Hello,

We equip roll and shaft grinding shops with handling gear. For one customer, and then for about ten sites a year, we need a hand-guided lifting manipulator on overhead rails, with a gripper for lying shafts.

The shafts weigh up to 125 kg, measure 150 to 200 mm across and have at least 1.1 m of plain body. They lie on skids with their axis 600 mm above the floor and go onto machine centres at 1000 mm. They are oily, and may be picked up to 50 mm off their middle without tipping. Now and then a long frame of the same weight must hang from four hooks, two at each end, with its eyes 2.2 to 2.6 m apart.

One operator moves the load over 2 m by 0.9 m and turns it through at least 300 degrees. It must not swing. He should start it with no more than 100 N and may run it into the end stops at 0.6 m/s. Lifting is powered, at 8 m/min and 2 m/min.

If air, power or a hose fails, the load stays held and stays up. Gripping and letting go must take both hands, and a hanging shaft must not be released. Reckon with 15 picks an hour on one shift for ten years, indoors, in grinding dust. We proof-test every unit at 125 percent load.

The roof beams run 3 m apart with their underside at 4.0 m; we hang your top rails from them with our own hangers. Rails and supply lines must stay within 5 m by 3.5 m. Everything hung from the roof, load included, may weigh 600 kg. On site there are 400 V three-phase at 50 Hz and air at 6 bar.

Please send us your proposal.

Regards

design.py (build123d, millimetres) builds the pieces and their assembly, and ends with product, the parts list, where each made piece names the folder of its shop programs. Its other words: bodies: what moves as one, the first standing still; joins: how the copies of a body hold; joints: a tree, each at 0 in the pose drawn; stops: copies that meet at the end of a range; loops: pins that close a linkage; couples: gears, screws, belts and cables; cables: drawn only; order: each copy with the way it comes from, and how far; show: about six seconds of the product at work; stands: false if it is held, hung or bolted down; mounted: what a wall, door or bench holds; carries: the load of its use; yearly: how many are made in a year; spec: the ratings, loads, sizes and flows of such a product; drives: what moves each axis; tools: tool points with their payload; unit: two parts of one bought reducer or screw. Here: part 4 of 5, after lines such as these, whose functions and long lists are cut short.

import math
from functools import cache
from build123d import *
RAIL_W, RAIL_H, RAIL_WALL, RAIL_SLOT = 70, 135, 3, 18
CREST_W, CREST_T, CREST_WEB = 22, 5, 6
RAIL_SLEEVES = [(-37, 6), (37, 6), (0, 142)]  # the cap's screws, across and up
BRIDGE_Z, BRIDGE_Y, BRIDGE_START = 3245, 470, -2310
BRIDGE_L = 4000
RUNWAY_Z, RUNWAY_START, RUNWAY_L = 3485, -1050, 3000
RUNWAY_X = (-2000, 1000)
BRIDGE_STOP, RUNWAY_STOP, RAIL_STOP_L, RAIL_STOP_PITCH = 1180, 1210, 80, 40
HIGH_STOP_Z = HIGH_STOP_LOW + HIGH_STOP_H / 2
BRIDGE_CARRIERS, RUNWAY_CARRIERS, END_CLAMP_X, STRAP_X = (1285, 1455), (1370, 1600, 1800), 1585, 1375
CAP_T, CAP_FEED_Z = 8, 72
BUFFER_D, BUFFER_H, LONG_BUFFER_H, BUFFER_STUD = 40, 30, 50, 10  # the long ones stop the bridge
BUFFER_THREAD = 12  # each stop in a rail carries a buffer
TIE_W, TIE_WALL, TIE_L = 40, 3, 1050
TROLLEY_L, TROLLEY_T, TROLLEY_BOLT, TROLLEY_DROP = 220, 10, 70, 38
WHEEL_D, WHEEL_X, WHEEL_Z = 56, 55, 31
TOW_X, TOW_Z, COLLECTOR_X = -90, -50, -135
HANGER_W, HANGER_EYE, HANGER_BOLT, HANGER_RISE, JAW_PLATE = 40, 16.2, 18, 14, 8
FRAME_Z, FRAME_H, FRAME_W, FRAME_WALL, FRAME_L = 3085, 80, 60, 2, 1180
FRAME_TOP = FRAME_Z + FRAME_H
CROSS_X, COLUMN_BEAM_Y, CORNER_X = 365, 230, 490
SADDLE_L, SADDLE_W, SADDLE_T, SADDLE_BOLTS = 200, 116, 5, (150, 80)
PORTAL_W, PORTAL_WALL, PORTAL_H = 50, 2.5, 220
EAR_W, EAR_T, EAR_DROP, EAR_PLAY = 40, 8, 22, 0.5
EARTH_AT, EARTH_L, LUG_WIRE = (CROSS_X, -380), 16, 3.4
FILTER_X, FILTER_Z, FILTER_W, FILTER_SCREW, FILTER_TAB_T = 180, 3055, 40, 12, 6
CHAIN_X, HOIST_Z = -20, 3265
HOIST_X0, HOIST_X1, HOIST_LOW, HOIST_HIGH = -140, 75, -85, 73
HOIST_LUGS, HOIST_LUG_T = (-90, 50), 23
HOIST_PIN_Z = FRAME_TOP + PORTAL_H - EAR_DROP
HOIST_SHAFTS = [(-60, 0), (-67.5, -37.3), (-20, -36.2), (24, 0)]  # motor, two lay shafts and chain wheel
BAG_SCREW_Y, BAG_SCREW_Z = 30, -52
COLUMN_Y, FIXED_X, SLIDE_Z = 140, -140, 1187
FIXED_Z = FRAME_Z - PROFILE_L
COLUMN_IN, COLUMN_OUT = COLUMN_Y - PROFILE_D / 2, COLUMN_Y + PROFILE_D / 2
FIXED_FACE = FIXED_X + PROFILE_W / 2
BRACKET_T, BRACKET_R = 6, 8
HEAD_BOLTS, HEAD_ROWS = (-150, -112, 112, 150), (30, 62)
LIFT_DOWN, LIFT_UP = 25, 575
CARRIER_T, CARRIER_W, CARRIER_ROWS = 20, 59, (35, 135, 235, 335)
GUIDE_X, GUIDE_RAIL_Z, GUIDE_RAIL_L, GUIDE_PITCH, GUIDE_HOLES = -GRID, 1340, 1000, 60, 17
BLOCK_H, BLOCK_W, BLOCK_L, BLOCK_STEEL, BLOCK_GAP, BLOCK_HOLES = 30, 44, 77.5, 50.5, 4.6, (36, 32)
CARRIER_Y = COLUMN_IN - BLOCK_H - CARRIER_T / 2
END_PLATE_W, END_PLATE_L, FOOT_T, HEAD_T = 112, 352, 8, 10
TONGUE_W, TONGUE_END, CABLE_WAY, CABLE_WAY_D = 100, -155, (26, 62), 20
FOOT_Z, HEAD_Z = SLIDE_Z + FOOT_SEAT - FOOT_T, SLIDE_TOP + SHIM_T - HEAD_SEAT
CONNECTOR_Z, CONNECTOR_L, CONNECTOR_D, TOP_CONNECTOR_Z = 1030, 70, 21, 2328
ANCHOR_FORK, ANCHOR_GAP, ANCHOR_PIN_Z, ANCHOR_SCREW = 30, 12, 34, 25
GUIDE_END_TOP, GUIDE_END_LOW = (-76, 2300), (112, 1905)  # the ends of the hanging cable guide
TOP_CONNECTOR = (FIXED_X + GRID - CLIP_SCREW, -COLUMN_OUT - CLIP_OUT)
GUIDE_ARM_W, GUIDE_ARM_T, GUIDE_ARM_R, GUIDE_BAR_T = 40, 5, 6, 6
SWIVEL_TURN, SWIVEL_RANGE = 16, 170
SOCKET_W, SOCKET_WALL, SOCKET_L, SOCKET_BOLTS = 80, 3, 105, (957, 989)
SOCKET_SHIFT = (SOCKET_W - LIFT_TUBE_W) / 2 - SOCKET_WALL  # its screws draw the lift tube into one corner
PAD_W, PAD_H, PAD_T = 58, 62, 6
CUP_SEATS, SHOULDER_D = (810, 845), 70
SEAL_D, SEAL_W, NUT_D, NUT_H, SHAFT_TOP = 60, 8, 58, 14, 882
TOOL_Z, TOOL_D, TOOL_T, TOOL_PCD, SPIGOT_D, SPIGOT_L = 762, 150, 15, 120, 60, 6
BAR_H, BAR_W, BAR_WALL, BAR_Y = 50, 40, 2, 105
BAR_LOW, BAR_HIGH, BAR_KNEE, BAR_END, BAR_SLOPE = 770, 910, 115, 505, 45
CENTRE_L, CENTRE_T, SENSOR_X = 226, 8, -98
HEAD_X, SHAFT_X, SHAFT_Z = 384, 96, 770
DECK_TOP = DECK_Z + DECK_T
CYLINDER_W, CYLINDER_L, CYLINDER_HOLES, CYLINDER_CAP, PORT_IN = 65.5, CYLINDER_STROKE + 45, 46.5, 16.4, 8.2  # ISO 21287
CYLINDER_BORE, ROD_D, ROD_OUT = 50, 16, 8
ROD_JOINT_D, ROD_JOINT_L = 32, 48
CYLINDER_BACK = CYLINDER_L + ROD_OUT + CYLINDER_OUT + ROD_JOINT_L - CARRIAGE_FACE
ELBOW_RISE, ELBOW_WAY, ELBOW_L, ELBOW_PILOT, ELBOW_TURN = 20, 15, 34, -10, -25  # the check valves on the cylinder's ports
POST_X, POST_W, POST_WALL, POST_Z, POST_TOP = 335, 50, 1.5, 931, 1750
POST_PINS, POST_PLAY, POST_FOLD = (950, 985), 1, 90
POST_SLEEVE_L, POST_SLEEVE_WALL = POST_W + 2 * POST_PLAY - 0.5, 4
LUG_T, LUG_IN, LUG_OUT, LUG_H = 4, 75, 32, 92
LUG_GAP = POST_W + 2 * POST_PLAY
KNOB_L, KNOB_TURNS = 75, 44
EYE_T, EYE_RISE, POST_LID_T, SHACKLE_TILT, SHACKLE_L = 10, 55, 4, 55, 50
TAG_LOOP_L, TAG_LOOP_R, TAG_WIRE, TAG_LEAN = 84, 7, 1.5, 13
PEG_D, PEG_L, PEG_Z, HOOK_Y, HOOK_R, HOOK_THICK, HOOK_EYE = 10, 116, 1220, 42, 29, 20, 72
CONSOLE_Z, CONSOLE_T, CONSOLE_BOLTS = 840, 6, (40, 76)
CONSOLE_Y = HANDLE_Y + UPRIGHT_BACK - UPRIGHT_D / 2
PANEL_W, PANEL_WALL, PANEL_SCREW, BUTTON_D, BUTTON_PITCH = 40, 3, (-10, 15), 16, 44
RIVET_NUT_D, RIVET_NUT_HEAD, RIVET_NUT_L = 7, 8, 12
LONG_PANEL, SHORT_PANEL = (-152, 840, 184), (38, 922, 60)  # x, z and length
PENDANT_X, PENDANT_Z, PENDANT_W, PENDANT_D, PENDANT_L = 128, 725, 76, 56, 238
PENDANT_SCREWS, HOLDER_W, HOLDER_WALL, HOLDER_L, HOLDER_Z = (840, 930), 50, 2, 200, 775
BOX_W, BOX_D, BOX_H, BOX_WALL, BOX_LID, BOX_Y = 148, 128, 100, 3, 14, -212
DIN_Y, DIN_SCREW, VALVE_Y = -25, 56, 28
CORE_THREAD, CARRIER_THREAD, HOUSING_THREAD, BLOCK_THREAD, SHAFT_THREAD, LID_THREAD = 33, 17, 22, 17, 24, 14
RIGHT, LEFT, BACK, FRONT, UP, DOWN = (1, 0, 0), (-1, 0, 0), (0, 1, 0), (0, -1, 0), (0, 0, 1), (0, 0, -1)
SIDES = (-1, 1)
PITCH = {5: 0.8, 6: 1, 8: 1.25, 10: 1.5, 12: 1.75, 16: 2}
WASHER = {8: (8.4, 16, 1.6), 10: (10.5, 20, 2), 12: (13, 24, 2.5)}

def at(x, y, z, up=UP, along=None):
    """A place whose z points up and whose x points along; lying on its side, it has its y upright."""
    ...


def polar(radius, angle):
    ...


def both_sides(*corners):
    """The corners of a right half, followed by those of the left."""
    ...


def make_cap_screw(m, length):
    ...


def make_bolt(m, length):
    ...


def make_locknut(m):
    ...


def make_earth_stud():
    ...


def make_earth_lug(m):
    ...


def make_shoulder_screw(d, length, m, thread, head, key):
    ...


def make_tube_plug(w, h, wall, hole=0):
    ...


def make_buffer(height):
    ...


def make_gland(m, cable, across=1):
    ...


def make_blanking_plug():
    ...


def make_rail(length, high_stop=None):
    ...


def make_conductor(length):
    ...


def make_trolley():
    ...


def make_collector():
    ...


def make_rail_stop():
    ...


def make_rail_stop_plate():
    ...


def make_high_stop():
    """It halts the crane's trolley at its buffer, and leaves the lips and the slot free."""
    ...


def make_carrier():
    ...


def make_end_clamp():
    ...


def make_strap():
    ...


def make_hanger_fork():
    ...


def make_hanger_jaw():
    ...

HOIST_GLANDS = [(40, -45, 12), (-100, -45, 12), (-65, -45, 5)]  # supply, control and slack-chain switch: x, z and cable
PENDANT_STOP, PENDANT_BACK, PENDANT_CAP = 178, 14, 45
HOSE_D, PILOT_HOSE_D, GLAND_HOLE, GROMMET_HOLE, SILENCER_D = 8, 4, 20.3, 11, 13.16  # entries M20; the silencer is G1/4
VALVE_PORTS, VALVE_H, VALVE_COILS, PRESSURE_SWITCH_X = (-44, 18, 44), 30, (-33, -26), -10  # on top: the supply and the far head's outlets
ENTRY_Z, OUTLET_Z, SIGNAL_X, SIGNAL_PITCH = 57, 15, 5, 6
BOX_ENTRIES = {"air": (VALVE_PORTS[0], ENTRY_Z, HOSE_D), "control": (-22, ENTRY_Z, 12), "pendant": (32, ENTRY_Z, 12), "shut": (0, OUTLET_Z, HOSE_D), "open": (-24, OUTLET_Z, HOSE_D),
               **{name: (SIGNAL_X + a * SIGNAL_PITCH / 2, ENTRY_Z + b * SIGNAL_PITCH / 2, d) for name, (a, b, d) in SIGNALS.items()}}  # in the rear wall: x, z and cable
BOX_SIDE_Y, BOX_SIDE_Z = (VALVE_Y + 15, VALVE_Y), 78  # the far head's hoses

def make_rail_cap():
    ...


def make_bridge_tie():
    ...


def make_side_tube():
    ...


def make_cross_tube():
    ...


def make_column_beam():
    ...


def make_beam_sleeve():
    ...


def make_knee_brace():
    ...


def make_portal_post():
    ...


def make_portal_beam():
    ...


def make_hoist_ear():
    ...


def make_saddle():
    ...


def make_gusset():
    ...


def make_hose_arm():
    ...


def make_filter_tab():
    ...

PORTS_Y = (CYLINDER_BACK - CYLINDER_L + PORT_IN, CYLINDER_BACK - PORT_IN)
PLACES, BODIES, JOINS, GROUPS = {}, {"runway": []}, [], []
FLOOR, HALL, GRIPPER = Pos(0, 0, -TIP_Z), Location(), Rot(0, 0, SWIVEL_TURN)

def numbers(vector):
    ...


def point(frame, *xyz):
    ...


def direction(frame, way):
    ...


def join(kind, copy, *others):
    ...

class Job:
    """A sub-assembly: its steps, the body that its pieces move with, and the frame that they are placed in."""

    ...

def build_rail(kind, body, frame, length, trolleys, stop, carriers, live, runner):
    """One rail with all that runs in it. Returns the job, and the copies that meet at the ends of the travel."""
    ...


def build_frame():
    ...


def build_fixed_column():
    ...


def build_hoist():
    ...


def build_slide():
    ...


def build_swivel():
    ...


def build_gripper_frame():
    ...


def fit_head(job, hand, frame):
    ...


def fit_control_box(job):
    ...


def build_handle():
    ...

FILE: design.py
def fit_post(job, side, hand):
    """With its knob screw out, the post folds outward onto its rest, and the slings hang beyond the heads."""
    x, grip, body, lock = side * POST_X, LOAD_PINS["Post pin"], f"{hand} post", f"{hand} knob"
    weldment = Job("post", body, GRIPPER)
    post = weldment.put("Post", at(x, 0, POST_Z))
    lid = weldment.put("Post lid", at(x, 0, POST_TOP), weld=post)
    eye = weldment.put("Post eye", at(x, EYE_T / 2, POST_TOP, FRONT), way=UP, weld=lid)
    peg = weldment.put("Hook peg", at(x, 0, PEG_Z, FRONT), travel=PEG_L, weld=post)
    weldment.put("Peg head", *[at(x, end * PEG_L / 2, PEG_Z, (0, end, 0)) for end in SIDES], weld=peg)
    sleeves = weldment.put("Post sleeve", *[at(x, POST_SLEEVE_L / 2, z, FRONT) for z in POST_PINS], weld=post)
    job.fit(weldment)
    job.pin("Post pin", 10, grip, at(x, grip / 2, POST_PINS[0], FRONT))
    knob = job.put("Knob screw", at(x, -grip / 2, POST_PINS[1], FRONT), travel=90, body=lock)
    JOINTS.append({"name": lock, "type": "screw", "on": "gripper", "moves": lock, "at": point(GRIPPER, x, grip / 2, POST_PINS[1]), "axis": direction(GRIPPER, FRONT),
                   "pitch": PITCH[12], "range": [0, 360 * KNOB_TURNS], "comes_out": True})
    JOINTS.append({"name": body, "type": "hinge", "on": "gripper", "moves": body, "at": point(GRIPPER, x, 0, POST_PINS[0]), "axis": direction(GRIPPER, (0, side, 0)),
                   "range": [0, POST_FOLD], "after": {lock: 360 * KNOB_TURNS}, "holds_by": [knob, sleeves[1]]})
    stop_at(body, (0, POST_FOLD), *[[post, f"Post {piece}-{(side + 3) // 2}"] for piece in ("stop", "rest")])
    job.body = body
    down, out = polar(1, SHACKLE_TILT)
    shackle = at(x, 0, POST_TOP + EYE_RISE, FRONT, (side * out, 0, -down))
    bow = job.put("Shackle", shackle, way=(side, 0, 0))
    job.put("Shackle pin", shackle, linked=eye)
    for end in SIDES:
        job.put("Hook", at(x, end * HOOK_Y, HOOK_Z, FRONT), linked=peg)  # it hangs in its sling and is only parked on the peg
        job.lead((0, 0, 8), (0, end * 60, 0))
    upright, lean = polar(1, TAG_LEAN)
    hang = at(x + side * 34 * out, -side * 12.5, POST_TOP + EYE_RISE - 34 * down, (side * upright, 0, lean), (0, side, 0)) * Pos(0, 0.6, 0)
    loop = job.copy("Tag loop", hang)
    join("linked", loop, bow)
    job.steps.append({"put": [loop], "in_place": "opened"})
    tag = job.copy("Sling tag" if side < 0 else "Test tag", hang * at(-0.75, -TAG_LOOP_L - TAG_LOOP_R - 1.7, 0, RIGHT, DOWN))
    join("linked", tag, loop)
    job.steps[-1:-1] = [{"put": [tag], "from": direction(GRIPPER, (side, 0, 0)), "travel": 60}]
    job.body = "gripper"


LOAD_PINS = {"Anchor pin": ANCHOR_FORK, "Hoist pin": round(HOIST_LUG_T + 2 * (EAR_PLAY + EAR_T)), "Post pin": LUG_GAP + 2 * LUG_T}  # the lengths of their plain shoulders
CORNERS = [Pos(a * CORNER_X, b * BRIDGE_Y, 0) for a in SIDES for b in SIDES]
HOIST_TRAIN = ("rotor", "first lay shaft", "second lay shaft", "chain wheel")
HANDS = {"left": GRIPPER * Pos(-HEAD_X, 0, 0), "right": GRIPPER * Pos(HEAD_X, 0, 0)}
RELAYS, TERMINAL_X, TERMINAL_W = (-21, -33, -45), 18, 66  # the relays for lifting, opening and shutting
REED_Y = CYLINDER_BACK - CYLINDER_L + CYLINDER_CAP + 14  # at the end of its groove, where it reports the head fully open
ELBOWS = {name: at(0, y, SHAFT_Z + CYLINDER_W / 2, UP, FRONT) * Rot(0, 0, turn) for name, y, turn in zip(("shut", "open"), PORTS_Y, (0, ELBOW_TURN))}
HOOK_Z = PEG_Z - HOOK_R + (HOOK_THICK + PEG_D) / 2
CLAW_FORCE = round(0.6 * math.pi / 4 * (CYLINDER_BORE**2 - ROD_D**2))  # pulling, at 6 bar
BRIDGE_RANGE = [RUNWAY_START + LONG_BUFFER_H + BRIDGE_Y + TROLLEY_L / 2, RUNWAY_STOP - LONG_BUFFER_H - BRIDGE_Y - TROLLEY_L / 2]
TROLLEY_RANGE = [BRIDGE_START + BUFFER_H + CORNER_X + TROLLEY_L / 2, BRIDGE_STOP - BUFFER_H - CORNER_X - TROLLEY_L / 2]
LIFT_RANGE, SWIVEL_ENDS = [-LIFT_DOWN, LIFT_UP], [side * SWIVEL_RANGE - SWIVEL_TURN for side in SIDES]
JOINTS = [{"name": "bridge", "type": "slide", "on": "runway", "moves": "bridge", "at": point(HALL, 0, 0, RUNWAY_Z), "axis": BACK, "range": BRIDGE_RANGE},
          {"name": "trolley", "type": "slide", "on": "bridge", "moves": "trolley", "at": point(HALL, 0, 0, BRIDGE_Z), "axis": RIGHT, "range": TROLLEY_RANGE},
          {"name": "lift", "type": "slide", "on": "trolley", "moves": "slide", "at": point(HALL, GUIDE_X, 0, FIXED_Z), "axis": UP, "range": LIFT_RANGE},
          {"name": "swivel", "type": "hinge", "on": "slide", "moves": "gripper", "at": point(HALL, 0, 0, CUP_SEATS[0]), "axis": UP, "range": SWIVEL_ENDS},
          *[{"name": name, "type": "hinge", "on": "trolley", "moves": name, "at": point(HALL, CHAIN_X + x, 0, HOIST_Z + z), "axis": BACK} for name, (x, z) in zip(HOIST_TRAIN, HOIST_SHAFTS)]]
DRIVES = [{"joint": "lift", "by": ["Hoist stator-1", "Hoist rotor-1"], "rated": 3140, "peak": 4400, "speed": 133, "brake": True}]  # 320 kg at 8 m/min; the clutch slips at the peak
STOPS, LOOPS, MOUNTED = [], [], []


def stop_at(joint, ends, *pairs):
    STOPS.extend({"joint": joint, "at": end, "between": pair} for end, pair in zip(ends, pairs))


def build_gripper():
    job = Job("gripper", "gripper", GRIPPER)
    job.fit(build_gripper_frame())
    for hand, frame in HANDS.items():
        fit_head(job, hand, frame)
    fit_control_box(job)
    job.put("Load sensor", at(SENSOR_X, 0, TOOL_Z), travel=20)
    job.fit(build_handle(), FRONT)
    job.screw("Bolt", 8, 16, *[at(a * CONSOLE_BOLTS[0] / 2, CONSOLE_Y - CONSOLE_T, CONSOLE_Z + b * CONSOLE_BOLTS[1] / 2, FRONT) for a in SIDES for b in SIDES])
    swivel, meeting = build_swivel()
    stop_at("swivel", SWIVEL_ENDS, meeting, meeting)
    job.fit(swivel)
    job.screw("Cap screw", 10, 20, *[at(*polar(TOOL_PCD / 2, angle), TOOL_Z - CENTRE_T, DOWN) for angle in range(0, 360, 60)])
    for side, hand in zip(SIDES, HANDS):
        fit_post(job, side, hand)
    return job


def build_lift_axis():
    job = Job("lift axis", "trolley")
    job.fit(build_frame())
    column, low, high = build_fixed_column()
    job.fit(column, DOWN)
    job.bolt("Bolt", 10, 100, BRACKET_T + FRAME_H, *[at(FIXED_X + x, side * COLUMN_BEAM_Y, FRAME_Z - BRACKET_T, DOWN) for side in SIDES for x in HEAD_BOLTS])
    job.step(build_hoist(), FRONT, 800)
    grip = LOAD_PINS["Hoist pin"]
    job.pin("Hoist pin", 10, grip, *[at(CHAIN_X + x - side * grip / 2, 0, HOIST_PIN_Z, (side, 0, 0)) for side, x in zip(SIDES, HOIST_LUGS)])
    job.put("Chain container", Pos(CHAIN_X, 0, HOIST_Z), way=DOWN, travel=200)
    job.screw("Cap screw", 8, 16, *[at(CHAIN_X + HOIST_X1 + 4, side * BAG_SCREW_Y, HOIST_Z + BAG_SCREW_Z, RIGHT) for side in SIDES])
    job.fit(build_slide(), RIGHT, 200)
    # The carriers find their places on the rails, and are tightened once the slide has run through its stroke.
    job.screw("Cap screw", 8, 20, *[at(FIXED_FACE, side * CARRIER_Y, FIXED_Z + row, LEFT) for side in SIDES for row in CARRIER_ROWS])
    stop_at("lift", LIFT_RANGE, ["Head plate-1", low], ["Head plate-1", high])
    return job


def build_all():
    site = Job("site", "runway")
    for x in RUNWAY_X:
        live = x > 0
        trolleys = [(-BRIDGE_Y - RUNWAY_START, LEFT), (BRIDGE_Y - RUNWAY_START, None)]
        job, rail, *ends = build_rail("runway", "runway", at(x, RUNWAY_START, RUNWAY_Z, UP, BACK), RUNWAY_L, trolleys, RUNWAY_STOP - RUNWAY_START, [y - RUNWAY_START for y in RUNWAY_CARRIERS if live], live, "bridge")
        site.fit(job, DOWN)
        MOUNTED.append(rail)
    stop_at("bridge", BRIDGE_RANGE, *ends)

    bridge, crest, tie_face = Job("bridge", "bridge"), BRIDGE_Z + RAIL_H, BRIDGE_START - CAP_T
    bridge.put("Bridge tie", at(tie_face, 0, BRIDGE_Z + RAIL_SLEEVES[0][1] + TIE_W / 2, BACK, DOWN))
    hangers = [Pos(x, side * BRIDGE_Y, crest) for x in RUNWAY_X for side in SIDES]
    for side in SIDES:
        live = side < 0
        trolleys = [(-CORNER_X - BRIDGE_START, None), (CORNER_X - BRIDGE_START, RIGHT)]
        job, _, *ends = build_rail("bridge", "bridge", at(BRIDGE_START, side * BRIDGE_Y, BRIDGE_Z), BRIDGE_L, trolleys, BRIDGE_STOP - BRIDGE_START, [x - BRIDGE_START for x in BRIDGE_CARRIERS if not live], live, "trolley")
        bridge.fit(job, RIGHT)
    stop_at("trolley", TROLLEY_RANGE, *ends)
    bridge.screw("Cap screw", 10, 30, *[at(tie_face - TIE_WALL, side * BRIDGE_Y + y, BRIDGE_Z + z, LEFT) for side in SIDES for y, z in RAIL_SLEEVES[:2]])
    bridge.put("Hanger fork", *hangers)
    for side in SIDES:
        bridge.put("Hanger jaw", *[hanger * Rot(0, 0, 90 - 90 * side) for hanger in hangers], way=(0, side, 0))
    grip = CREST_W + 2 * JAW_PLATE
    bridge.bolt("Bolt", 10, 55, grip, *[hanger * at(side * HANGER_BOLT, -grip / 2, HANGER_RISE, FRONT) for hanger in hangers for side in SIDES])
    site.fit(bridge, DOWN)
    site.body = "bridge"
    site.pin("Hanger pin", 12, HANGER_W, *[hanger * at(HANGER_W / 2, 0, RUNWAY_Z - TROLLEY_DROP - crest, LEFT) for hanger in hangers])

    site.fit(build_lift_axis(), DOWN, 300)
    site.body, level, washer = "trolley", BRIDGE_Z - TROLLEY_DROP, WASHER[12][2]
    for end, corners in zip(SIDES, (CORNERS[:2], CORNERS[2:])):
        for x in (-TROLLEY_BOLT, TROLLEY_BOLT):
            site.put("Trolley spacer", *[corner * at(end * x, side * TROLLEY_T / 2, level, (0, side, 0)) for corner in corners for side in SIDES], way=(end, 0, 0), travel=350)
    faces = {side: [corner * at(x, side * SADDLE_W / 2, level, (0, side, 0)) for corner in CORNERS for x in (-TROLLEY_BOLT, TROLLEY_BOLT)] for side in SIDES}
    site.put("Washer M12", *faces[-1], *faces[1], travel=10)
    site.bolt("Bolt", 12, 140, SADDLE_W + 2 * washer, *[face * Pos(0, 0, washer) for face in faces[-1]])
    site.put("Air coupling", Pos(*COUPLING_AT), way=DOWN)

    site.fit(build_gripper(), DOWN, 120)
    site.body, face = "slide", SOCKET_SHIFT - SOCKET_W / 2 - PAD_T
    site.screw("Cap screw", 12, 90, at(face, 0, SOCKET_BOLTS[0], LEFT), at(0, face, SOCKET_BOLTS[1], FRONT))
    return [*GROUPS, *site.steps]


COUPLING_AT = (345, -100, 2850)
ORDER = build_all()


# ---- Cables and hoses ----


def on(body, frame, *points):
    return [(body, Vector(point(frame, *p))) for p in points]


def laid(radius, corners):
    """Straight runs between corners, with round bends."""
    spots = [spot for _, spot in corners]
    legs = [b - a for a, b in zip(spots, spots[1:])]
    marks = [[corners[0][0], spots[0], legs[0]]]
    for k, (before, after) in enumerate(zip(legs, legs[1:]), 1):
        room = min(before.length * (0.98 if k == 1 else 0.49), after.length * (0.98 if k == len(legs) - 1 else 0.49))
        back = min(radius * math.tan(math.radians(before.get_angle(after) / 2)), room)
        marks += [[corners[k][0], spots[k] - before.normalized() * back, before], [corners[k][0], spots[k] + after.normalized() * back, after]]
    marks.append([corners[-1][0], spots[-1], legs[-1]])
    return [[body, numbers(spot), numbers(way.normalized())] for body, spot, way in marks]


def hung(corners, first, last):
    """A free curve through points."""
    spots = [spot for _, spot in corners]
    ways = [Vector(first), *[(b - a).normalized() + (c - b).normalized() for a, b, c in zip(spots, spots[1:], spots[2:])], Vector(last)]
    return [[body, numbers(spot), numbers(way.normalized())] for (body, spot), way in zip(corners, ways)]


def cable(d, finish, through):
    return {"d": d, "finish": finish, "through": through}


LEFT_HEAD, RIGHT_HEAD = HANDS["left"], HANDS["right"]
GUIDE_Y = -COLUMN_OUT - GUIDE_BAR_T - 17
GUIDE_LOOP = [("trolley", (-76, 2256), -95), ("slide", (-124, 1585), -77), ("slide", (-17, 1507), 0), ("slide", (76, 1567), 60), ("slide", (107, 1694), 85), ("slide", (112, 1861), 90)]  # with its slope there
TRAY_Z, TIE_X = 896, (-135, 140)  # where the lines cross the heads, and are tied to the front and the rear beam
TERMINAL_Y, VALVE_TOP, ELBOW_Z = BOX_Y + DIN_Y + 15, DECK_TOP + BOX_WALL + VALVE_H, SHAFT_Z + CYLINDER_W / 2 + ELBOW_RISE
PILOT_TEES = {"open": (BOX_ENTRIES["open"][0], -134), "shut": (BOX_ENTRIES["shut"][0], -134)}


def guide_loop(shift=0):
    marks = []
    for body, (x, z), slope in GUIDE_LOOP:
        run, rise = polar(1, slope)
        marks.append([body, point(HALL, x - shift * rise, GUIDE_Y, z + shift * run), numbers((run, 0, rise))])
    return marks


def over_beam(x, y, d):
    """The place of a cable that lies on a cranked beam; x = 1 or -1 is the knee on that side."""
    rise = BAR_H / 2 + d / 2 + 0.5
    knee = BAR_KNEE - rise * math.tan(math.radians(BAR_SLOPE / 2))
    return math.copysign(max(abs(x), knee), x), y, BAR_LOW + rise + max(abs(x) - knee, 0)


def onto_beam(y, d):
    """Where a cable climbs from between the beams onto the left slope."""
    return -192, y - math.copysign(32, y), over_beam(-204, y, d)[2]


def from_box(name, lane=None):
    """From its terminal or port out of the grey box, and on along a lane between the beams."""
    x, z, d = BOX_ENTRIES[name]
    level, tray = DECK_TOP + z, TRAY_Z + z - ENTRY_Z
    start = [(x, BOX_Y + VALVE_Y, VALVE_TOP), (x, BOX_Y + VALVE_Y, level)] if name == "air" else [(max(x, -8), TERMINAL_Y, level), (x, BOX_Y + VALVE_Y, level)]
    onward = [] if lane is None else [(x, -95, level), (x, -55, tray), (x, lane, tray), (HEAD_X - 240, lane, tray)]
    return on("gripper", LEFT_HEAD, *start, *onward)


def in_elbow(head, name, y, *reach):
    return on("gripper", head * ELBOWS[name], *[(x, y, ELBOW_RISE) for x in (*reach, ELBOW_L - 12)])


def to_port(head, name):
    """Along the deck to the check valve on the cylinder."""
    x, level = BOX_ENTRIES[name][0], DECK_TOP + OUTLET_Z
    return on("gripper", head, (x, -122, level), *[(x, -90, ELBOW_Z)] * (name == "open")) + in_elbow(head, name, 0, ELBOW_L + (4 if name == "shut" else 23))


def pilot_hoses(head):
    """Each check valve is opened from the other's hose. The tees are drawn as sleeves"""
    (open_x, y), (shut_x, _), level = PILOT_TEES["open"], PILOT_TEES["shut"], DECK_TOP + OUTLET_Z
    tees = [cable(12, "black plastic", laid(0, on("gripper", head, (x, y - 8, level), (x, y + 8, level)))) for x in (open_x, shut_x)]
    near = on("gripper", head, (open_x + 6, y, level), (ELBOW_PILOT, y + 14, ELBOW_Z)) + in_elbow(head, "shut", ELBOW_PILOT)
    far = on("gripper", head, (shut_x, y, level + 6), (-8, y + 8, level + 14), (-34, y + 22, level + 10), (-34, -70, ELBOW_Z)) + in_elbow(head, "open", ELBOW_PILOT, ELBOW_L + 25)
    return tees + [cable(PILOT_HOSE_D, "white plastic", laid(13, corners)) for corners in (near, far)]


def near_hose(name):
    return on("gripper", LEFT_HEAD, (BOX_ENTRIES[name][0], BOX_Y + VALVE_Y + 18, DECK_TOP + OUTLET_Z)) + to_port(LEFT_HEAD, name)


def far_hose(name, port, y, lift):
    x, z, face = BOX_ENTRIES[name][0], DECK_TOP + BOX_SIDE_Z, -BAR_Y - BAR_W / 2 - 5
    beam = both_sides((50, face, 803 + lift), (85, face, BAR_LOW + lift), (125, face, BAR_LOW + 8 + lift), (238, face, 895 + lift))
    return (on("gripper", LEFT_HEAD, (port, BOX_Y + VALVE_Y, VALVE_TOP), (port, BOX_Y + y, z), (104, BOX_Y + y, z)) + on("gripper", GRIPPER, *beam[4:], *beam[:4])
            + on("gripper", RIGHT_HEAD, (-75, 2 * lift - 190, 897), (x, 2 * lift - 200, 885), (x, 2 * lift - 200, DECK_TOP + OUTLET_Z)) + to_port(RIGHT_HEAD, name))


def to_reed(head):
    return on("gripper", head, (-56, -80, SHAFT_Z), (-56, REED_Y - 8, SHAFT_Z), (-1.5 - CYLINDER_W / 2, REED_Y - 8, SHAFT_Z))


def down_the_column(d, top, x, y, end):
    """Down the fixed column's edge."""
    return laid(3.2 * d, on("trolley", HALL, *top, (x, y, 2880), (x, y, end)))


def through_the_guide(shift, x, y):
    return hung(on("trolley", HALL, (x, y, TOP_CONNECTOR_Z), (GUIDE_END_TOP[0] + shift, GUIDE_Y, 2288)), DOWN, DOWN) + guide_loop(shift)


def down_the_slide(d, shift, side, *onward):
    """From the cable guide's lower end down between the sliding profiles, and through the foot plate."""
    x, y = GUIDE_END_LOW[0] - shift, side * CABLE_WAY[1]
    return laid(3.2 * d, on("slide", HALL, (x, GUIDE_Y, 1880), (x, GUIDE_Y, 1942), (x - 15, y, 1942), (CABLE_WAY[0], y, 1860), (CABLE_WAY[0], y, CONNECTOR_Z + CONNECTOR_L), *onward))


def past_the_swivel(name, lane, track, x, y):
    """A loose loop that hangs between the beams, and on along the rear beam to the grey box.

    From the connector to the tie the loop is over 650 long; at the swivel's ends it needs 450 round the socket."""
    d = BOX_ENTRIES[name][2]
    loop = hung(on("gripper", GRIPPER, (105, -y - 4, 945), (x - 30, -y, 930), (x, -y, 830), (x, 0, 830 - y), (x, y, 830), (x, y, 905)), RIGHT, UP)
    loop += hung(on("gripper", GRIPPER, (x, y, 905), (x - 26, (y + track) / 2, 905 + math.hypot(52, track - y) / 2), (x - 52, track, 905)), UP, DOWN)[1:]
    along = on("gripper", GRIPPER, *[over_beam(spot, track, d) for spot in (x - 72, 1, -1, -150)], onto_beam(track, d))
    return loop + laid(3.2 * d, along + from_box(name, lane)[::-1])


def cable_tie(x, front, back):
    """Round the slope of a beam and the lines on it."""
    run, rise = polar(1, BAR_SLOPE)
    ring = [(front, 0), (front, 41), (back, 41), (back, -29), (front, -29), (front, 0)]
    spots = [(x - math.copysign(rise, x) * up, y, BAR_LOW + abs(x) - BAR_KNEE + run * up) for y, up in ring]
    return cable(2.5, "black plastic", laid(8, on("gripper", GRIPPER, *spots)))


def sling(side, hand, body):
    """A wire rope from the shackle to a hook, with an eye there and a pressed ferrule at each end."""
    x, y, eye = side * POST_X, hand * HOOK_Y, HOOK_Z + HOOK_EYE + 14
    high, low = Vector(x + side * 34, hand * 30, POST_TOP - 45), Vector(x, y, eye + 116)
    rope = laid(80, on(body, GRIPPER, (side * (POST_X + 37), 0, POST_TOP + 27), high, low, (x, y, eye + 45)))
    loop = hung(on(body, GRIPPER, (x, y, eye + 45), (x, y + 9, eye), (x, y, eye - 9), (x, y - 9, eye), (x, y, eye + 45)), DOWN, UP)
    ferrules = [(high + (low - high) * 0.05, high + (low - high) * 0.15), ((x, y, eye + 42), (x, y, eye + 72))]
    return [cable(6, "stainless steel", rope), cable(6, "stainless steel", loop), *[cable(12, "aluminium", laid(0, on(body, GRIPPER, *ends))) for ends in ferrules]]


def rail_bonds():
    """6 mm2 of earth wire to a lug on each rail."""
    lug, out = RAIL_SLEEVES[2][1], CAP_T + LUG_WIRE
    near, far, high, tie = BRIDGE_START - out, BRIDGE_START + BRIDGE_L + out, BRIDGE_Z + lug + 30, BRIDGE_Z + RAIL_SLEEVES[0][1] + TIE_W / 2 + 2
    hall = [on("runway", HALL, *[(x, RUNWAY_START + RUNWAY_L + out, z) for z in (RUNWAY_Z + lug + 30, 3800)]) for x in RUNWAY_X]
    x, y = RUNWAY_X[1] + 12, -BRIDGE_Y - COLLECTOR_X + 10
    feed = on("bridge", HALL, (x, y, RUNWAY_Z - 76), (x, y, 3380), (1130, -434, 3380), (far - 80, -434, 3380), (far - 40, -BRIDGE_Y, high + 30), (far, -BRIDGE_Y, high + 30), (far, -BRIDGE_Y, high))
    drop = [(near, -BRIDGE_Y, BRIDGE_Z + lug - 30), (near, -BRIDGE_Y, BRIDGE_Z + lug - 45), (near - 10, -BRIDGE_Y + 20, tie)]
    link = on("bridge", HALL, *drop, *[(u, -v, w) for u, v, w in reversed(drop)])
    return [cable(4.5, "green plastic", laid(15, corners)) for corners in (*hall, feed, link)]


def all_cables():
    runway, rail_end, feed = RUNWAY_X[1], BRIDGE_START + BRIDGE_L, BRIDGE_Z + CAP_FEED_Z
    runway_end, wheel = RUNWAY_START + RUNWAY_L, CHAIN_X + 2 * HOIST_SHAFTS[3][0]
    (supply_x, entry_z), (control_x, _), (switch_x, _) = [(CHAIN_X + x, HOIST_Z + z) for x, z, _ in HOIST_GLANDS]
    collector_y, collector_x, panel_y = -BRIDGE_Y - COLLECTOR_X, CORNER_X + COLLECTOR_X, CONSOLE_Y - CONSOLE_T - PANEL_W / 2
    filter_y, pendant_y = (FRAME_W - FILTER_W) / 2 - COLUMN_BEAM_Y, CONSOLE_Y - CONSOLE_T - HOLDER_W - PENDANT_D / 2
    pendant_top, switch_z = PENDANT_Z + PENDANT_L + PENDANT_CAP, HEAD_Z + HEAD_T + ANCHOR_PIN_Z + 40
    arch = hung(on("gripper", GRIPPER, (230, -125, 966), (208, -250, 1062), (172, -368, 1122), (PENDANT_X, pendant_y, pendant_top + 45)), (0.1, -0.7, 0.7), DOWN)
    cables = [
        cable(14, "blackened steel", hung(on("chain wheel", HALL, (CHAIN_X, 0, HOIST_Z - 20)) + on("trolley", HALL, (CHAIN_X, 0, HOIST_Z + HOIST_LOW))
                                         + on("slide", HALL, (CHAIN_X, 0, HEAD_Z + HEAD_T + ANCHOR_PIN_Z + 76)), DOWN, DOWN)),  # the load chain, drawn as a cord
        cable(14, "blackened steel", laid(60, on("trolley", HALL, (wheel, 0, HOIST_Z - 20), (wheel, 0, 3150), (90, 0, 3060), (90, 0, 2965)))),  # its slack strand
        cable(12, "grey plastic", laid(45, on("runway", HALL, (runway, runway_end + 90, 3800), (runway, runway_end + 90, RUNWAY_Z + CAP_FEED_Z), (runway, runway_end - 4, RUNWAY_Z + CAP_FEED_Z), (runway, runway_end - 40, RUNWAY_Z + 95)))),
        cable(12, "grey plastic", laid(38, on("bridge", HALL, (runway, collector_y, RUNWAY_Z - 76), (runway, collector_y, 3368), (1120, -440, 3368), (1600, -440, 3368), (1670, -390, 3368), (1790, -390, 3340),
                                              (1790, -BRIDGE_Y, feed), (rail_end - 4, -BRIDGE_Y, feed), (rail_end - 40, -BRIDGE_Y, BRIDGE_Z + 95)))),
        cable(8, "grey plastic", laid(40, on("bridge", HALL, (runway + 36, 454, 3385), (1150, 447, 3368), (1580, 447, 3368), (1650, 425, 3355), (rail_end, 425, 3325)))),  # earth bond from the rear rail's cap to its hanger, without its lugs
        cable(3.6, "green plastic", laid(11, on("trolley", HALL, (collector_x, 10 - BRIDGE_Y, 3182), (collector_x, -440, 3182), (EARTH_AT[0], -424, FRAME_TOP + 1 + LUG_WIRE), (EARTH_AT[0], EARTH_AT[1] - 26, FRAME_TOP + 1 + LUG_WIRE)))),  # the frame's earth
        cable(12, "dark grey plastic", laid(38, on("trolley", HALL, (collector_x, -BRIDGE_Y - 18, BRIDGE_Z - 63), (collector_x, -545, 3180), (520, -540, 3112), (615, -515, 3085), (615, -400, 3110), (403, -380, 3125),
                                                   (403, 270, 3125), (403, 350, 3200), (supply_x, 350, entry_z), (supply_x, 195, entry_z)))),
        cable(26, "black plastic", guide_loop()),
        cable(12, "grey plastic", down_the_column(12, [(control_x, 195, entry_z), (control_x, 330, entry_z), (-50, 330, 2990), (-50, TOP_CONNECTOR[1], 2990)], *TOP_CONNECTOR, TOP_CONNECTOR_Z + CONNECTOR_L)),
        cable(12, "grey plastic", through_the_guide(-4, *TOP_CONNECTOR) + down_the_slide(12, -4, -1)),
        cable(12, "grey plastic", laid(0, on("slide", HALL, *[(CABLE_WAY[0], -CABLE_WAY[1], CONNECTOR_Z - drop) for drop in (0, 25)])) + past_the_swivel("control", 55, 101, 222, 46)),
        cable(8, "light grey plastic", down_the_column(8, [(FILTER_X - 34, filter_y, FILTER_Z), (70, filter_y, FILTER_Z), (10, -205, 2975), (-50, -199, 2950)], -62, -199, 2340) + through_the_guide(7, -62, -199)
              + down_the_slide(8, 7, 1, (60, 40, 1050), (66, 20, 1000)) + past_the_swivel("air", 72, 115, 240, 32)),
        cable(5, "black plastic", down_the_column(5, [(switch_x, 195, entry_z), (switch_x, 310, entry_z), (-50, 310, 2975), (-50, -190, 2975)], -66, -190, 2340) + through_the_guide(4, -66, -190)
              + laid(20, on("slide", HALL, (108, GUIDE_Y, 1880), (108, GUIDE_Y, 1932), (100, -80, 1932), (18, -80, 1990), (18, -80, HEAD_Z + 35), (CHAIN_X, -55, switch_z), (CHAIN_X, -15, switch_z)))),
        cable(12, "#d9d2b8 plastic", laid(60, on("trolley", HALL, (FILTER_X + 34, filter_y, FILTER_Z), (295, filter_y, FILTER_Z), (325, -130, 3040), (COUPLING_AT[0], COUPLING_AT[1], 2920), COUPLING_AT))),
        cable(12, "black rubber", laid(38, from_box("pendant", 14) + on("gripper", GRIPPER, onto_beam(-104, 12), *[over_beam(x, -104, 12) for x in (-150, -1, 1, 200)])) + arch
              + laid(0, on("gripper", GRIPPER, (PENDANT_X, pendant_y, pendant_top), (PENDANT_X, pendant_y, PENDANT_Z + 25)))),
        cable(18, "black rubber", arch),  # its protective conduit
        cable(5, "dark grey plastic", laid(20, from_box("panel", 27) + on("gripper", GRIPPER, *[over_beam(x, -92, 5) for x in (-160, -1)], (-26, -92, BAR_LOW + 50), (-26, -280, 830), (-110, -330, 705),
                                                                          (LONG_PANEL[0], panel_y, 705), (LONG_PANEL[0], panel_y, 767)))),
        cable(4, "dark grey plastic", laid(12, on("gripper", GRIPPER, (LONG_PANEL[0], panel_y, 913), (LONG_PANEL[0], panel_y, 970), (SHORT_PANEL[0], panel_y, 970), (SHORT_PANEL[0], panel_y, 929)))),
        cable(4, "black plastic", laid(15, from_box("sensor", 35) + on("gripper", GRIPPER, (SENSOR_X, 0, 850), (SENSOR_X, 0, TOOL_Z + 40)))),
        cable(4, "black plastic", laid(13, from_box("left reed") + on("gripper", LEFT_HEAD, (BOX_ENTRIES["left reed"][0], -115, DECK_TOP + BOX_ENTRIES["left reed"][1]), (-12, -92, 850), (-56, -80, 845)) + to_reed(LEFT_HEAD))),
        cable(4, "black plastic", laid(13, from_box("right reed", 42) + on("gripper", GRIPPER, (-125, 82, 790), (120, 82, 790), (225, 82, TRAY_Z)) + on("gripper", RIGHT_HEAD, (-56, 82, TRAY_Z), (-56, -80, TRAY_Z))
                                       + to_reed(RIGHT_HEAD))),
        cable_tie(TIE_X[0], -137, -81), cable_tie(TIE_X[1], 77, 129), *rail_bonds(), *pilot_hoses(LEFT_HEAD), *pilot_hoses(RIGHT_HEAD),
    ]
    for name, port, y, lift in zip(("shut", "open"), VALVE_PORTS[1:], BOX_SIDE_Y, (5, -5)):
        cables += [cable(HOSE_D, "white plastic", laid(25, corners)) for corners in (near_hose(name), far_hose(name, port, y, lift))]
    box, step = LEFT_HEAD * Pos(0, BOX_Y, DECK_TOP), BOX_WALL + 36
    cables.append(cable(2.5, "green plastic", laid(8, on("gripper", box, (44, DIN_Y - 22, step), (44, DIN_Y - 22, step + 12), (DIN_SCREW, DIN_Y - 22, step + 12), (DIN_SCREW, DIN_Y, BOX_WALL + 22), (DIN_SCREW, DIN_Y, BOX_WALL + 6)))))  # earth
    for k, x in enumerate(RELAYS):  # 24 V from the terminals to the relays, and on to the pressure switch and the valve's coils
        cables.append(cable(2, "blue plastic", laid(7, on("gripper", box, (5 * k, DIN_Y - 22, step), (5 * k, DIN_Y - 22, step + 10 + 4 * k), (x, DIN_Y - 22, step + 10 + 4 * k), (x, DIN_Y - 22, step)))))
    for x, end, z in zip(RELAYS, (PRESSURE_SWITCH_X, *VALVE_COILS[::-1]), (VALVE_H, VALVE_H - 8, VALVE_H - 8)):
        cables.append(cable(2, "blue plastic", laid(7, on("gripper", box, (x, DIN_Y + 22, step), (x, DIN_Y + 22, step + 9), (end, VALVE_Y, step + 9), (end, VALVE_Y, BOX_WALL + z)))))
    for k in range(3):  # from button to button
        x, low = LONG_PANEL[0], LONG_PANEL[1] + (k - 1.5) * BUTTON_PITCH
        cables.append(cable(2, "blue plastic", laid(7, on("gripper", GRIPPER, *[(x, panel_y + y, low + z) for y, z in ((6, 3), (14, 3), (14, BUTTON_PITCH - 3), (6, BUTTON_PITCH - 3))]))))
    for y in RUNWAY_CARRIERS[:2]:  # loops that wait for the site's hose
        ring = [(runway + across, y, RUNWAY_Z - 78 + up) for across, up in (polar(30, angle) for angle in range(-90, 271, 90))]
        cables.append(cable(9, "#d9d2b8 plastic", hung(on("runway", HALL, *ring), RIGHT, RIGHT)))
    for side, hand in zip(SIDES, HANDS):
        cables += [line for end in SIDES for line in sling(side, end, f"{hand} post")]
    return cables


# ---- Parts list ----

ORANGE, RED, ZINC, BLACK = "#e2741a paint", "#b3301f paint", "zinc steel", "black plastic"
STEEL, ALLOY, EXTRUSION, ACETAL = "mild steel S235", "aluminium 6061-T6", "aluminium 6063-T6", "acetal (POM)"
CARRIAGE_PARTS = ("cross plate", "base", "sleeve", "link post")
MADE = {
    (STEEL, RED): ["Rail cap", "Bridge tie"],
    (STEEL, ORANGE): ["Side tube", "Cross tube", "Column beam", "Beam sleeve", "Knee brace", "Portal post", "Portal beam", "Hoist ear", "Saddle", "Gusset", "Hose arm", "Filter tab", "Corner bracket",
                      "Head bracket", "Column seat", "Stop plate", "Guide plate", "Guide post", "Guide lid", "Lift tube", "Lift sleeve", "Head plate", "Foot plate", "Yoke plate", "Yoke tie", "Cable guide bar",
                      "Cable guide arm", "Swivel flange", "Socket", "Socket pad", "Centre plate", "Beam middle", "Beam slope", "Beam top", "Beam lid", "Post plate", "Post lug", "Post stop", "Post rest", "Deck",
                      "Rocker boss", "Cylinder mount", "Side beam", "Side beam lid", "Handle arm", "Arm plate", "Claw cheek", "Claw web", "Claw shelf", "Finger", "Jaw top", "Jaw post",
                      "Jaw tie", "Vee plate", "Console", "Handle upright", "Handle loop", "Post", "Post sleeve", "Post lid", "Post eye", "Hook peg", "Peg head", *[f"Claw {part}" for part in CARRIAGE_PARTS]],
    (STEEL, "light grey paint"): [f"Jaw {part}" for part in CARRIAGE_PARTS],
    (STEEL, "black paint"): ["Pendant holder"],
    (STEEL, ZINC): ["Trolley spacer", "Rocker", "Link"],
    ("structural steel S355", ZINC): ["Chain anchor", "Stop dog"],
    ("stainless steel 304", "stainless steel"): ["Profile shim"],
    ("alloy steel 42CrMo4", "blackened steel"): ["Swivel shaft"],
    ("hardened shaft steel", "steel"): ["Guide shaft"],
    (EXTRUSION, "aluminium"): ["Fixed profile", "Sliding profile", "Long panel", "Short panel"],
    (ALLOY, "aluminium"): ["Block carrier", "Swivel housing", "Shaft block", "Bush spacer"],
    (ALLOY, ORANGE): ["Prism"],
    ("phosphor bronze", "bronze"): ["Finger bush"],
    (ACETAL, "white plastic"): ["Rubbing strip", "Claw roller"],
    ("aluminium 5052-H32", "aluminium"): ["Pad backing"],
    ("rubber NBR", "dark grey rubber"): ["Jaw pad"],
}
STANDARDS = {"Cap screw": "ISO4762", "Bolt": "ISO4017", "Sunk screw": "ISO10642", "Locknut": "ISO7040", "Washer": "ISO7089"}
BLACK_SCREWS = ("Cap screw M10x25", "Cap screw M12x90", "Cap screw M12x35", "Cap screw M6x20", "Cap screw M6x40")


def thread(d, start, end, male=False, pitch=None):
    return {"male": male, "d": d, "pitch": pitch or PITCH[d], "from": list(start), "to": list(end)}


def stud(d, length, pitch=None):
    return [thread(d, (0, 0, 0), (0, 0, -length), True, pitch)]


def bought(name, material, finish, grams=None, threads=(), **more):
    return {"bought": name, "material": material, "finish": finish, **({"grams": grams} if grams else {}), **({"threads": threads} if threads else {}), **more}


def rail_entry(length, live):
    sleeves = [thread(10, (x, y, z), (x + inward, y, z)) for x, inward in ((0, 40), (length, -40)) for y, z in RAIL_SLEEVES]
    return bought(f"light crane rail 70 x 135, {length} long" + live * ", with internal conductor line 4 x 25 A", STEEL, RED, threads=sleeves)


def hoist_part(material, finish, grams, threads=()):
    return bought("chain hoist 320 kg, 8 and 2 m/min: brake motor 400 V 0.72 kW with gearbox, clutch and contactors", material, finish, grams, threads)


HOIST_BLUE, PENDANT = "#1f3044 paint", "pendant station, 8 keys and emergency stop, 24 V, IP65, two M5 brass inserts"
CYLINDER, BEARING, BOX = "compact air cylinder ISO 21287, 50 x 110, magnetic piston", "taper roller bearing 30208", "enclosure 148 x 128 x 100, IP65"
BOUGHT = {
    "Runway rail": rail_entry(RUNWAY_L, False),
    "Live runway rail": rail_entry(RUNWAY_L, True),
    "Runway conductor": bought(rail_entry(RUNWAY_L, True)["bought"], "PVC", "dark grey plastic", 2600),
    "Bridge rail": rail_entry(BRIDGE_L, False),
    "Live bridge rail": rail_entry(BRIDGE_L, True),
    "Bridge conductor": bought(rail_entry(BRIDGE_L, True)["bought"], "PVC", "dark grey plastic", 3500),
    "Trolley": bought("light crane trolley 600 kg, four nylon wheels on ball bearings, with counter rollers", STEEL, "blackened steel", 2200, [thread(8, (TOW_X, -5, TOW_Z), (TOW_X, 5, TOW_Z))]),
    "Collector": bought("current collector trolley 4 x 15 A with terminal box", "PA6-GF30", BLACK, 450),
    "Rail stop": bought("light crane rail stop", "aluminium A356", "aluminium", 400, [*[thread(10, (x, 0, 1), (x, 0, 30)) for x in (20, 60)], thread(8, (0, 0, WHEEL_Z), (BUFFER_THREAD, 0, WHEEL_Z))]),
    "Rail stop plate": bought("clamping plate for a light crane rail stop", STEEL, "blackened steel"),
    "High stop": bought("internal buffer stop for a light crane rail with cable trolleys", "aluminium A356", "aluminium", threads=[thread(8, (0, 0, HIGH_STOP_Z), (BUFFER_THREAD, 0, HIGH_STOP_Z))]),
    "Cable carrier": bought("cable trolley for light crane rail", "PA6", BLACK, 110),
    "End clamp": bought("cable end clamp clip for light crane rail", "PA6", BLACK, 160),
    "Strap": bought("cable tie 14 x 450", "PA6", "white plastic", 8, flexible=True),
    "Hanger fork": bought("light crane suspension fork 600 kg", STEEL, "blackened steel"),
    "Hanger jaw": bought("light crane crest clamp jaw", STEEL, ZINC),
    "Buffer": bought("rubber buffer 40 x 30 with M8 stud", "rubber", "black rubber", 65, stud(8, BUFFER_STUD)),
    "Long buffer": bought("rubber buffer 40 x 50 with M8 stud", "rubber", "black rubber", 95, stud(8, BUFFER_STUD)),
    "Cable gland": bought("cable gland M20 x 1.5", "PA6", "grey plastic", 10, stud(20, 8, 1.5)),
    "Hose gland": bought("cable gland M20 x 1.5 with reducing seal", "PA6", "grey plastic", 10, stud(20, 8, 1.5)),
    "Signal gland": bought("cable gland M20 x 1.5 with a seal for four cables of 4 to 5", "PA6", "grey plastic", 10, stud(20, 8, 1.5)),
    "Gland nut": bought("lock nut M20 x 1.5 for a cable gland", "PA6", "grey plastic", 2, [thread(20, (0, 0, 0), (0, 0, 5), pitch=1.5)]),
    "Grommet": bought("sealing grommet 8 x 11, for a 3 wall", "rubber EPDM", "black rubber"),
    "Blanking plug": bought("blanking plug M20 x 1.5", "PA6", BLACK, 4, stud(20, 8, 1.5)),
    "Frame plug": bought("ribbed tube plug 80 x 60", "HDPE", BLACK),
    "Portal plug": bought("ribbed tube plug 50 x 50", "HDPE", BLACK),
    "Holder plug": bought("ribbed tube plug 50 x 50, for a 2 wall", "HDPE", BLACK),
    "Hose arm plug": bought("ribbed tube plug 30 x 30", "HDPE", BLACK),
    "Rest plug": bought("ribbed tube plug 40 x 40", "HDPE", BLACK),
    "Panel plug": bought("ribbed tube plug 40 x 40 with cable entry", "HDPE", BLACK),
    "Profile cap": bought("profile end cap 120 x 80", "PA6-GF30", BLACK),
    "Filter regulator": bought("air filter regulator G1/4, 10 bar", "zinc", "aluminium", 350, [thread(5, (x, 20, 0), (x, 10, 0)) for x in (-FILTER_SCREW, FILTER_SCREW)]),
    "Cable connector": bought("keyed circular plug and socket M23, 19 poles", "brass C360", "nickel", 120),
    "Connector clip": bought("stand-off cable clip 21, for an M5 screw", "PA6", BLACK),
    "Air coupling": bought("air quick coupling plug, 7.2 bore", "brass C360", "nickel", 40),
    "Hoist case": hoist_part("aluminium A380", HOIST_BLUE, 5200, [thread(8, (HOIST_X1, y, BAG_SCREW_Z), (HOIST_X1 - 16, y, BAG_SCREW_Z)) for y in (-BAG_SCREW_Y, BAG_SCREW_Y)]),
    "Hoist motor housing": hoist_part("aluminium A380", HOIST_BLUE, 1900),
    "Hoist stator": hoist_part("electrical steel M400-50A", "copper", 4800),
    "Hoist rotor": hoist_part("steel C45", "steel", 2900),

    "Hoist first lay shaft": hoist_part("case-hardening steel 16MnCr5", "steel", 350),
    "Hoist second lay shaft": hoist_part("case-hardening steel 16MnCr5", "steel", 650),
    "Hoist chain wheel": hoist_part("case-hardening steel 16MnCr5", "steel", 1700),
    "Hoist shaft bearing": hoist_part("bearing steel 100Cr6", "steel", 22),
    "Hoist wheel bearing": hoist_part("bearing steel 100Cr6", "steel", 69),
    "Hoist brake": hoist_part(STEEL, ZINC, 1500),
    "Hoist limit switch": hoist_part("PA6-GF30", BLACK, 200),
    "Hoist switchgear": hoist_part("PA6-GF30", "grey plastic", 1700),
    "Hoist cover": hoist_part("aluminium A380", HOIST_BLUE, 1200),
    "Hoist fan cover": hoist_part("PP", "#1f3044 plastic", 300),
    "Chain container": bought("chain container with 2 m of load chain 5.25 x 15", "HDPE", BLACK, 1800),
    "Slack chain switch": bought("chain end swivel with load cell 5 kN, 24 V, with contacts for slack chain, load set down and overload", STEEL, ZINC, 350),
    "Slot nut M8": bought("slot nut 8, M8", STEEL, ZINC, threads=[thread(8, (0, 0, 1.2), (0, 0, -6.4))]),
    "Slot nut M5": bought("slot nut 8, M5", STEEL, ZINC, threads=[thread(5, (0, 0, 1.2), (0, 0, -6.4))]),
    "Slot strip": bought("slot nut strip 8, M5 at 60 pitch, 1000 long", STEEL, ZINC, threads=[thread(5, (k * GUIDE_PITCH, 0, 1.2), (k * GUIDE_PITCH, 0, -6.4)) for k in range(-8, 9)]),
    "Guide rail": bought("profile guide rail size 20, 1000 long", "bearing steel 100Cr6", "steel", 2210),
    "Guide block": bought("ball guide block size 20, sealed", "bearing steel 100Cr6", "steel", 300,
                          [thread(5, (x, y, BLOCK_H), (x, y, BLOCK_H - 6)) for x, y in ((a * BLOCK_HOLES[0] / 2, b * BLOCK_HOLES[1] / 2) for a in SIDES for b in SIDES)]),
    "Cable guide end": bought("end fitting for a 26 cable guide", "PA6", BLACK),
    "Bearing cup": bought(BEARING, "bearing steel 100Cr6", "steel", 139),
    "Bearing cone": bought(BEARING, "bearing steel 100Cr6", "steel", 281),
    "Shaft seal": bought("shaft seal 60 x 80 x 8", "rubber NBR", "black rubber", 39),
    "Shaft nut": bought("self-locking slotted round nut M40 x 1.5", "steel C45", "steel", threads=[thread(40, (0, 0, 0), (0, 0, NUT_H), pitch=1.5)]),
    "Stop cushion": bought("polyurethane buffer block 20 x 12 x 18, 92 Shore A", "TPU", "black rubber"),
    "Cylinder body": bought(CYLINDER, EXTRUSION, "aluminium", 950, [thread(8, (a * CYLINDER_HOLES / 2, b * CYLINDER_HOLES / 2, 0), (a * CYLINDER_HOLES / 2, b * CYLINDER_HOLES / 2, 16)) for a in SIDES for b in SIDES]
                            + [thread(9.73, (0, CYLINDER_W / 2, z), (0, CYLINDER_W / 2 - 7.5, z), pitch=0.907) for z in (PORT_IN, CYLINDER_L - PORT_IN)]),
    "Cylinder rod": bought(CYLINDER, "stainless steel 304", "chrome", 228, [thread(10, (0, 0, CYLINDER_L + ROD_OUT), (0, 0, CYLINDER_L + ROD_OUT - 16))]),
    "Elbow": bought("pilot-operated check valve with exhaust throttle and manual vent, elbow G1/8 for 8 hose, pilot for 4 hose", "brass C360", "nickel", 45, stud(9.73, 6, 0.907)),
    "Reed switch": bought("reed switch 24 V 100 mA, clip-in", "PA6", BLACK, 6),
    "Load sensor": bought("optical proximity sensor M16 x 1, 24 V", "brass C360", "nickel", 55, stud(16, CENTRE_T + 4, 1)),
    "Ball bush": bought("self-aligning linear ball bush 25 x 40 x 58 with load plates, sealed, 3950 N dynamic, 2180 N static", "bearing steel 100Cr6", "steel", 100),
    "Circlip": bought("bore circlip DIN 472 40 x 1.75, groove 42.5 x 1.85", "spring steel", "blackened steel", 5),
    "Stop ring": bought("buffer ring 24 x 48 x 5", "rubber NBR", "black rubber"),
    "Stop pin": bought("slotted spring pin ISO 8752 12 x 40", "spring steel", "blackened steel"),
    "Dowel 10x24": bought("hardened dowel pin 10 m6 x 24, ISO 8734", "bearing steel 100Cr6", "steel"),
    "Thrust washer": bought("thrust washer 10 x 20 x 1.5, PTFE lined", "phosphor bronze", "bronze"),
    "Dowel 8x30": bought("hardened dowel pin 8 m6 x 30, ISO 8734", "bearing steel 100Cr6", "steel"),
    "Rocker washer": bought("thrust washer 16 x 30 x 1.5, PTFE lined", "phosphor bronze", "bronze"),
    "Rocker bush": bought("wrapped plain bush 16 x 18 x 10, PTFE lined", "phosphor bronze", "bronze"),
    "Pivot washer": bought("large washer ISO 7093, 8.4 x 24 x 2", STEEL, ZINC),
    "Rod joint": bought("floating joint M10 for a 50 cylinder, 1 mm and 5 degrees of play", "steel C45", ZINC, 190, [*stud(10, 12), thread(10, (0, 0, ROD_JOINT_L), (0, 0, ROD_JOINT_L - 16))]),
    "Weld nut": bought("weld nut DIN 929 M12", STEEL, ORANGE, threads=[thread(12, (0, 0, 0), (0, 0, 10))]),
    "Rivet nut": bought("blind rivet nut M5, reduced head, sheet 0.5-3", STEEL, ZINC, threads=[thread(5, (0, 0, 5.5 - RIVET_NUT_L), (0, 0, -RIVET_NUT_L))]),  # drawn before it is set
    "Earth stud": bought("weld stud M6 x 16, ISO 13918 PT", STEEL, "copper", threads=[thread(6, (0, 0, 1), (0, 0, EARTH_L), True)]),
    "Earth lug": bought("crimp ring terminal M6, 4-6 mm2", "copper", "tin"),
    "Rail lug": bought("crimp ring terminal M10, 4-6 mm2", "copper", "tin"),
    "Link bush": bought("wrapped plain bush 10 x 12 x 10, PTFE lined", "phosphor bronze", "bronze"),
    "Link pin": bought("shoulder screw ISO 7379 10 x 12, M8", "alloy steel 42CrMo4", "blackened steel", threads=stud(8, 13)),
    **{name: bought("shoulder screw ISO 7379 16 x 40, M12", "alloy steel 42CrMo4", "blackened steel", threads=stud(12, 18)) for name in ("Claw pin", "Hanger pin")},
    **{name: bought(f"shoulder screw ISO 7379 12 x {length}, M10", "alloy steel 42CrMo4", ZINC, threads=stud(10, 16)) for name, length in LOAD_PINS.items()},
    "Knob screw": bought("knurled knob screw M12 x 75", STEEL, BLACK, 90, stud(12, KNOB_L)),
    "Shackle": bought("D shackle 0.75 t", "alloy steel 42CrMo4", ZINC, threads=[thread(12, (0, 0, -7.5), (0, 0, -17.5))]),
    "Shackle pin": bought("screw pin of a 0.75 t shackle", "alloy steel 42CrMo4", "#23406e paint", threads=[thread(12, (0, 0, -7.5), (0, 0, -20), True)]),
    "Hook": bought("eye hook with safety latch, 1 t", "alloy steel 42CrMo4", "#b01c24 paint"),
    "Tag loop": bought("wire tag loop 1.5", "stainless steel 304", "stainless steel"),
    "Sling tag": bought("sling rating tag", "aluminium 5052-H32", "#c8622a paint"),
    "Test tag": bought("sling inspection tag", "aluminium 5052-H32", "white paint"),
    "Control box": bought(BOX, "PC", "light grey plastic", 260, [thread(5, (a * (BOX_W / 2 - 8), b * (BOX_D / 2 - 8), BOX_H - BOX_LID), (a * (BOX_W / 2 - 8), b * (BOX_D / 2 - 8), BOX_H - BOX_LID - LID_THREAD)) for a in SIDES for b in SIDES]),
    "Control box lid": bought("lid for an enclosure 148 x 128, with gasket", "PC", "light grey plastic", 90),
    "DIN rail": bought("top-hat rail EN 60715, 35 x 7.5", STEEL, ZINC),
    "Terminal block": bought("clip-on double-deck terminal blocks 24 x 1.5 mm2 with earth terminal and 2 A fuse", "PA6", "grey plastic", 150),
    "Relay": bought("clip-on relay 24 V, 2 changeover contacts 6 A", "PA6", "light grey plastic", 45),
    "Valve": bought("5/3 air valve, spring-centred with both outlets vented, two coils 24 V 1 W, with electronic differential pressure switch, 3 s switch-on delay", ALLOY, "aluminium", 220,
                    [thread(SILENCER_D, (0, 0, 0), (0, 0, 8), pitch=1.337)]),
    "Silencer": bought("flat sintered exhaust silencer G1/4", "brass C360", "brass", 12, stud(SILENCER_D, 9, 1.337)),
    **{f"{colour} button": bought(f"push button M16, 24 V 1 A, {colour.lower()}", "PA6", f"{colour.lower()} plastic", 14, stud(BUTTON_D, 12, 1)) for colour in ("Red", "Green", "Black", "Yellow")},
    "Pendant front": bought(PENDANT, "PA6-GF30", "#e0a81c plastic", 420),
    "Pendant back": bought(PENDANT, "PA6-GF30", BLACK, 330, [thread(5, (0, 0, z - PENDANT_Z), (0, -12, z - PENDANT_Z)) for z in PENDANT_SCREWS]),
    "Pendant key": bought(PENDANT, "PA6", BLACK, 6),
    "Pendant stop": bought(PENDANT, "PA6", "red plastic", 20),
}


def parts_list():
    pieces = dict(BOUGHT)
    shared = {f"{kind} {part}": f"carriage {part}" for kind in ("Claw", "Jaw") for part in CARRIAGE_PARTS}
    for (material, finish), names in MADE.items():
        for name in names:
            pieces[name] = {"folder": shared.get(name, name).lower().replace(" ", "_"), "material": material, "finish": finish}
    for name in PLACES.keys() - pieces.keys():
        kind, size = name.rsplit(" ", 1)
        pieces[name] = {"bought": f"{STANDARDS[kind]} {size}", "finish": "blackened steel" if name in BLACK_SCREWS else ZINC}
    return {name: pieces[name] for name in PLACES}


if __name__ == "__main__":
    assembly = Compound(children=[
        *[place * make_rail(RUNWAY_L) for place in PLACES["Runway rail"]],  # Runway rail
        *[place * make_trolley() for place in PLACES["Trolley"]],  # Trolley
        *[place * make_rail_stop() for place in PLACES["Rail stop"]],  # Rail stop
        *[place * make_rail_stop_plate() for place in PLACES["Rail stop plate"]],  # Rail stop plate
        *[place * make_cap_screw(10, 30) for place in PLACES["Cap screw M10x30"]],  # Cap screw M10x30
        *[place * make_rail_cap() for place in PLACES["Rail cap"]],  # Rail cap
        *[place * make_buffer(BUFFER_H) for place in PLACES["Buffer"]],  # Buffer
        *[place * make_buffer(LONG_BUFFER_H) for place in PLACES["Long buffer"]],  # Long buffer
        *[place * make_blanking_plug() for place in PLACES["Blanking plug"]],  # Blanking plug
        *[place * make_earth_lug(10) for place in PLACES["Rail lug"]],  # Rail lug
        *[place * make_rail(RUNWAY_L, RUNWAY_STOP - RUNWAY_START) for place in PLACES["Live runway rail"]],  # Live runway rail
        *[place * make_conductor(RUNWAY_L) for place in PLACES["Runway conductor"]],  # Runway conductor
        *[place * make_collector() for place in PLACES["Collector"]],  # Collector
        *[place * make_cap_screw(8, 12) for place in PLACES["Cap screw M8x12"]],  # Cap screw M8x12
        *[place * make_high_stop() for place in PLACES["High stop"]],  # High stop
        *[place * make_bolt(10, 90) for place in PLACES["Bolt M10x90"]],  # Bolt M10x90
        *[place * make_carrier() for place in PLACES["Cable carrier"]],  # Cable carrier
        *[place * make_gland(20, 12) for place in PLACES["Cable gland"]],  # Cable gland
        *[place * make_bridge_tie() for place in PLACES["Bridge tie"]],  # Bridge tie
        *[place * make_rail(BRIDGE_L) for place in PLACES["Live bridge rail"]],  # Live bridge rail
        *[place * make_conductor(BRIDGE_L) for place in PLACES["Bridge conductor"]],  # Bridge conductor
        *[place * make_rail(BRIDGE_L, BRIDGE_STOP - BRIDGE_START) for place in PLACES["Bridge rail"]],  # Bridge rail
        *[place * make_end_clamp() for place in PLACES["End clamp"]],  # End clamp
        *[place * make_strap() for place in PLACES["Strap"]],  # Strap
        *[place * make_hanger_fork() for place in PLACES["Hanger fork"]],  # Hanger fork
        *[place * make_hanger_jaw() for place in PLACES["Hanger jaw"]],  # Hanger jaw
        *[place * make_bolt(10, 55) for place in PLACES["Bolt M10x55"]],  # Bolt M10x55
        *[place * make_locknut(10) for place in PLACES["Locknut M10"]],  # Locknut M10
        *[place * make_shoulder_screw(16, HANGER_W, 12, 18, 24, 8) for place in PLACES["Hanger pin"]],  # Hanger pin
        *[place * make_side_tube() for place in PLACES["Side tube"]],  # Side tube
        *[place * make_cross_tube() for place in PLACES["Cross tube"]],  # Cross tube
        *[place * make_column_beam() for place in PLACES["Column beam"]],  # Column beam
        *[place * make_beam_sleeve() for place in PLACES["Beam sleeve"]],  # Beam sleeve
        *[place * make_knee_brace() for place in PLACES["Knee brace"]],  # Knee brace
        *[place * make_portal_post() for place in PLACES["Portal post"]],  # Portal post
        *[place * make_portal_beam() for place in PLACES["Portal beam"]],  # Portal beam
        *[place * make_hoist_ear() for place in PLACES["Hoist ear"]],  # Hoist ear
        *[place * make_saddle() for place in PLACES["Saddle"]],  # Saddle
        *[place * make_gusset() for place in PLACES["Gusset"]],  # Gusset
        *[place * make_hose_arm() for place in PLACES["Hose arm"]],  # Hose arm
        *[place * make_filter_tab() for place in PLACES["Filter tab"]],  # Filter tab
        *[place * make_earth_stud() for place in PLACES["Earth stud"]],  # Earth stud
        *[place * make_tube_plug(FRAME_H, FRAME_W, FRAME_WALL) for place in PLACES["Frame plug"]],  # Frame plug
        *[place * make_tube_plug(PORTAL_W, PORTAL_W, PORTAL_WALL) for place in PLACES["Portal plug"]],  # Portal plug
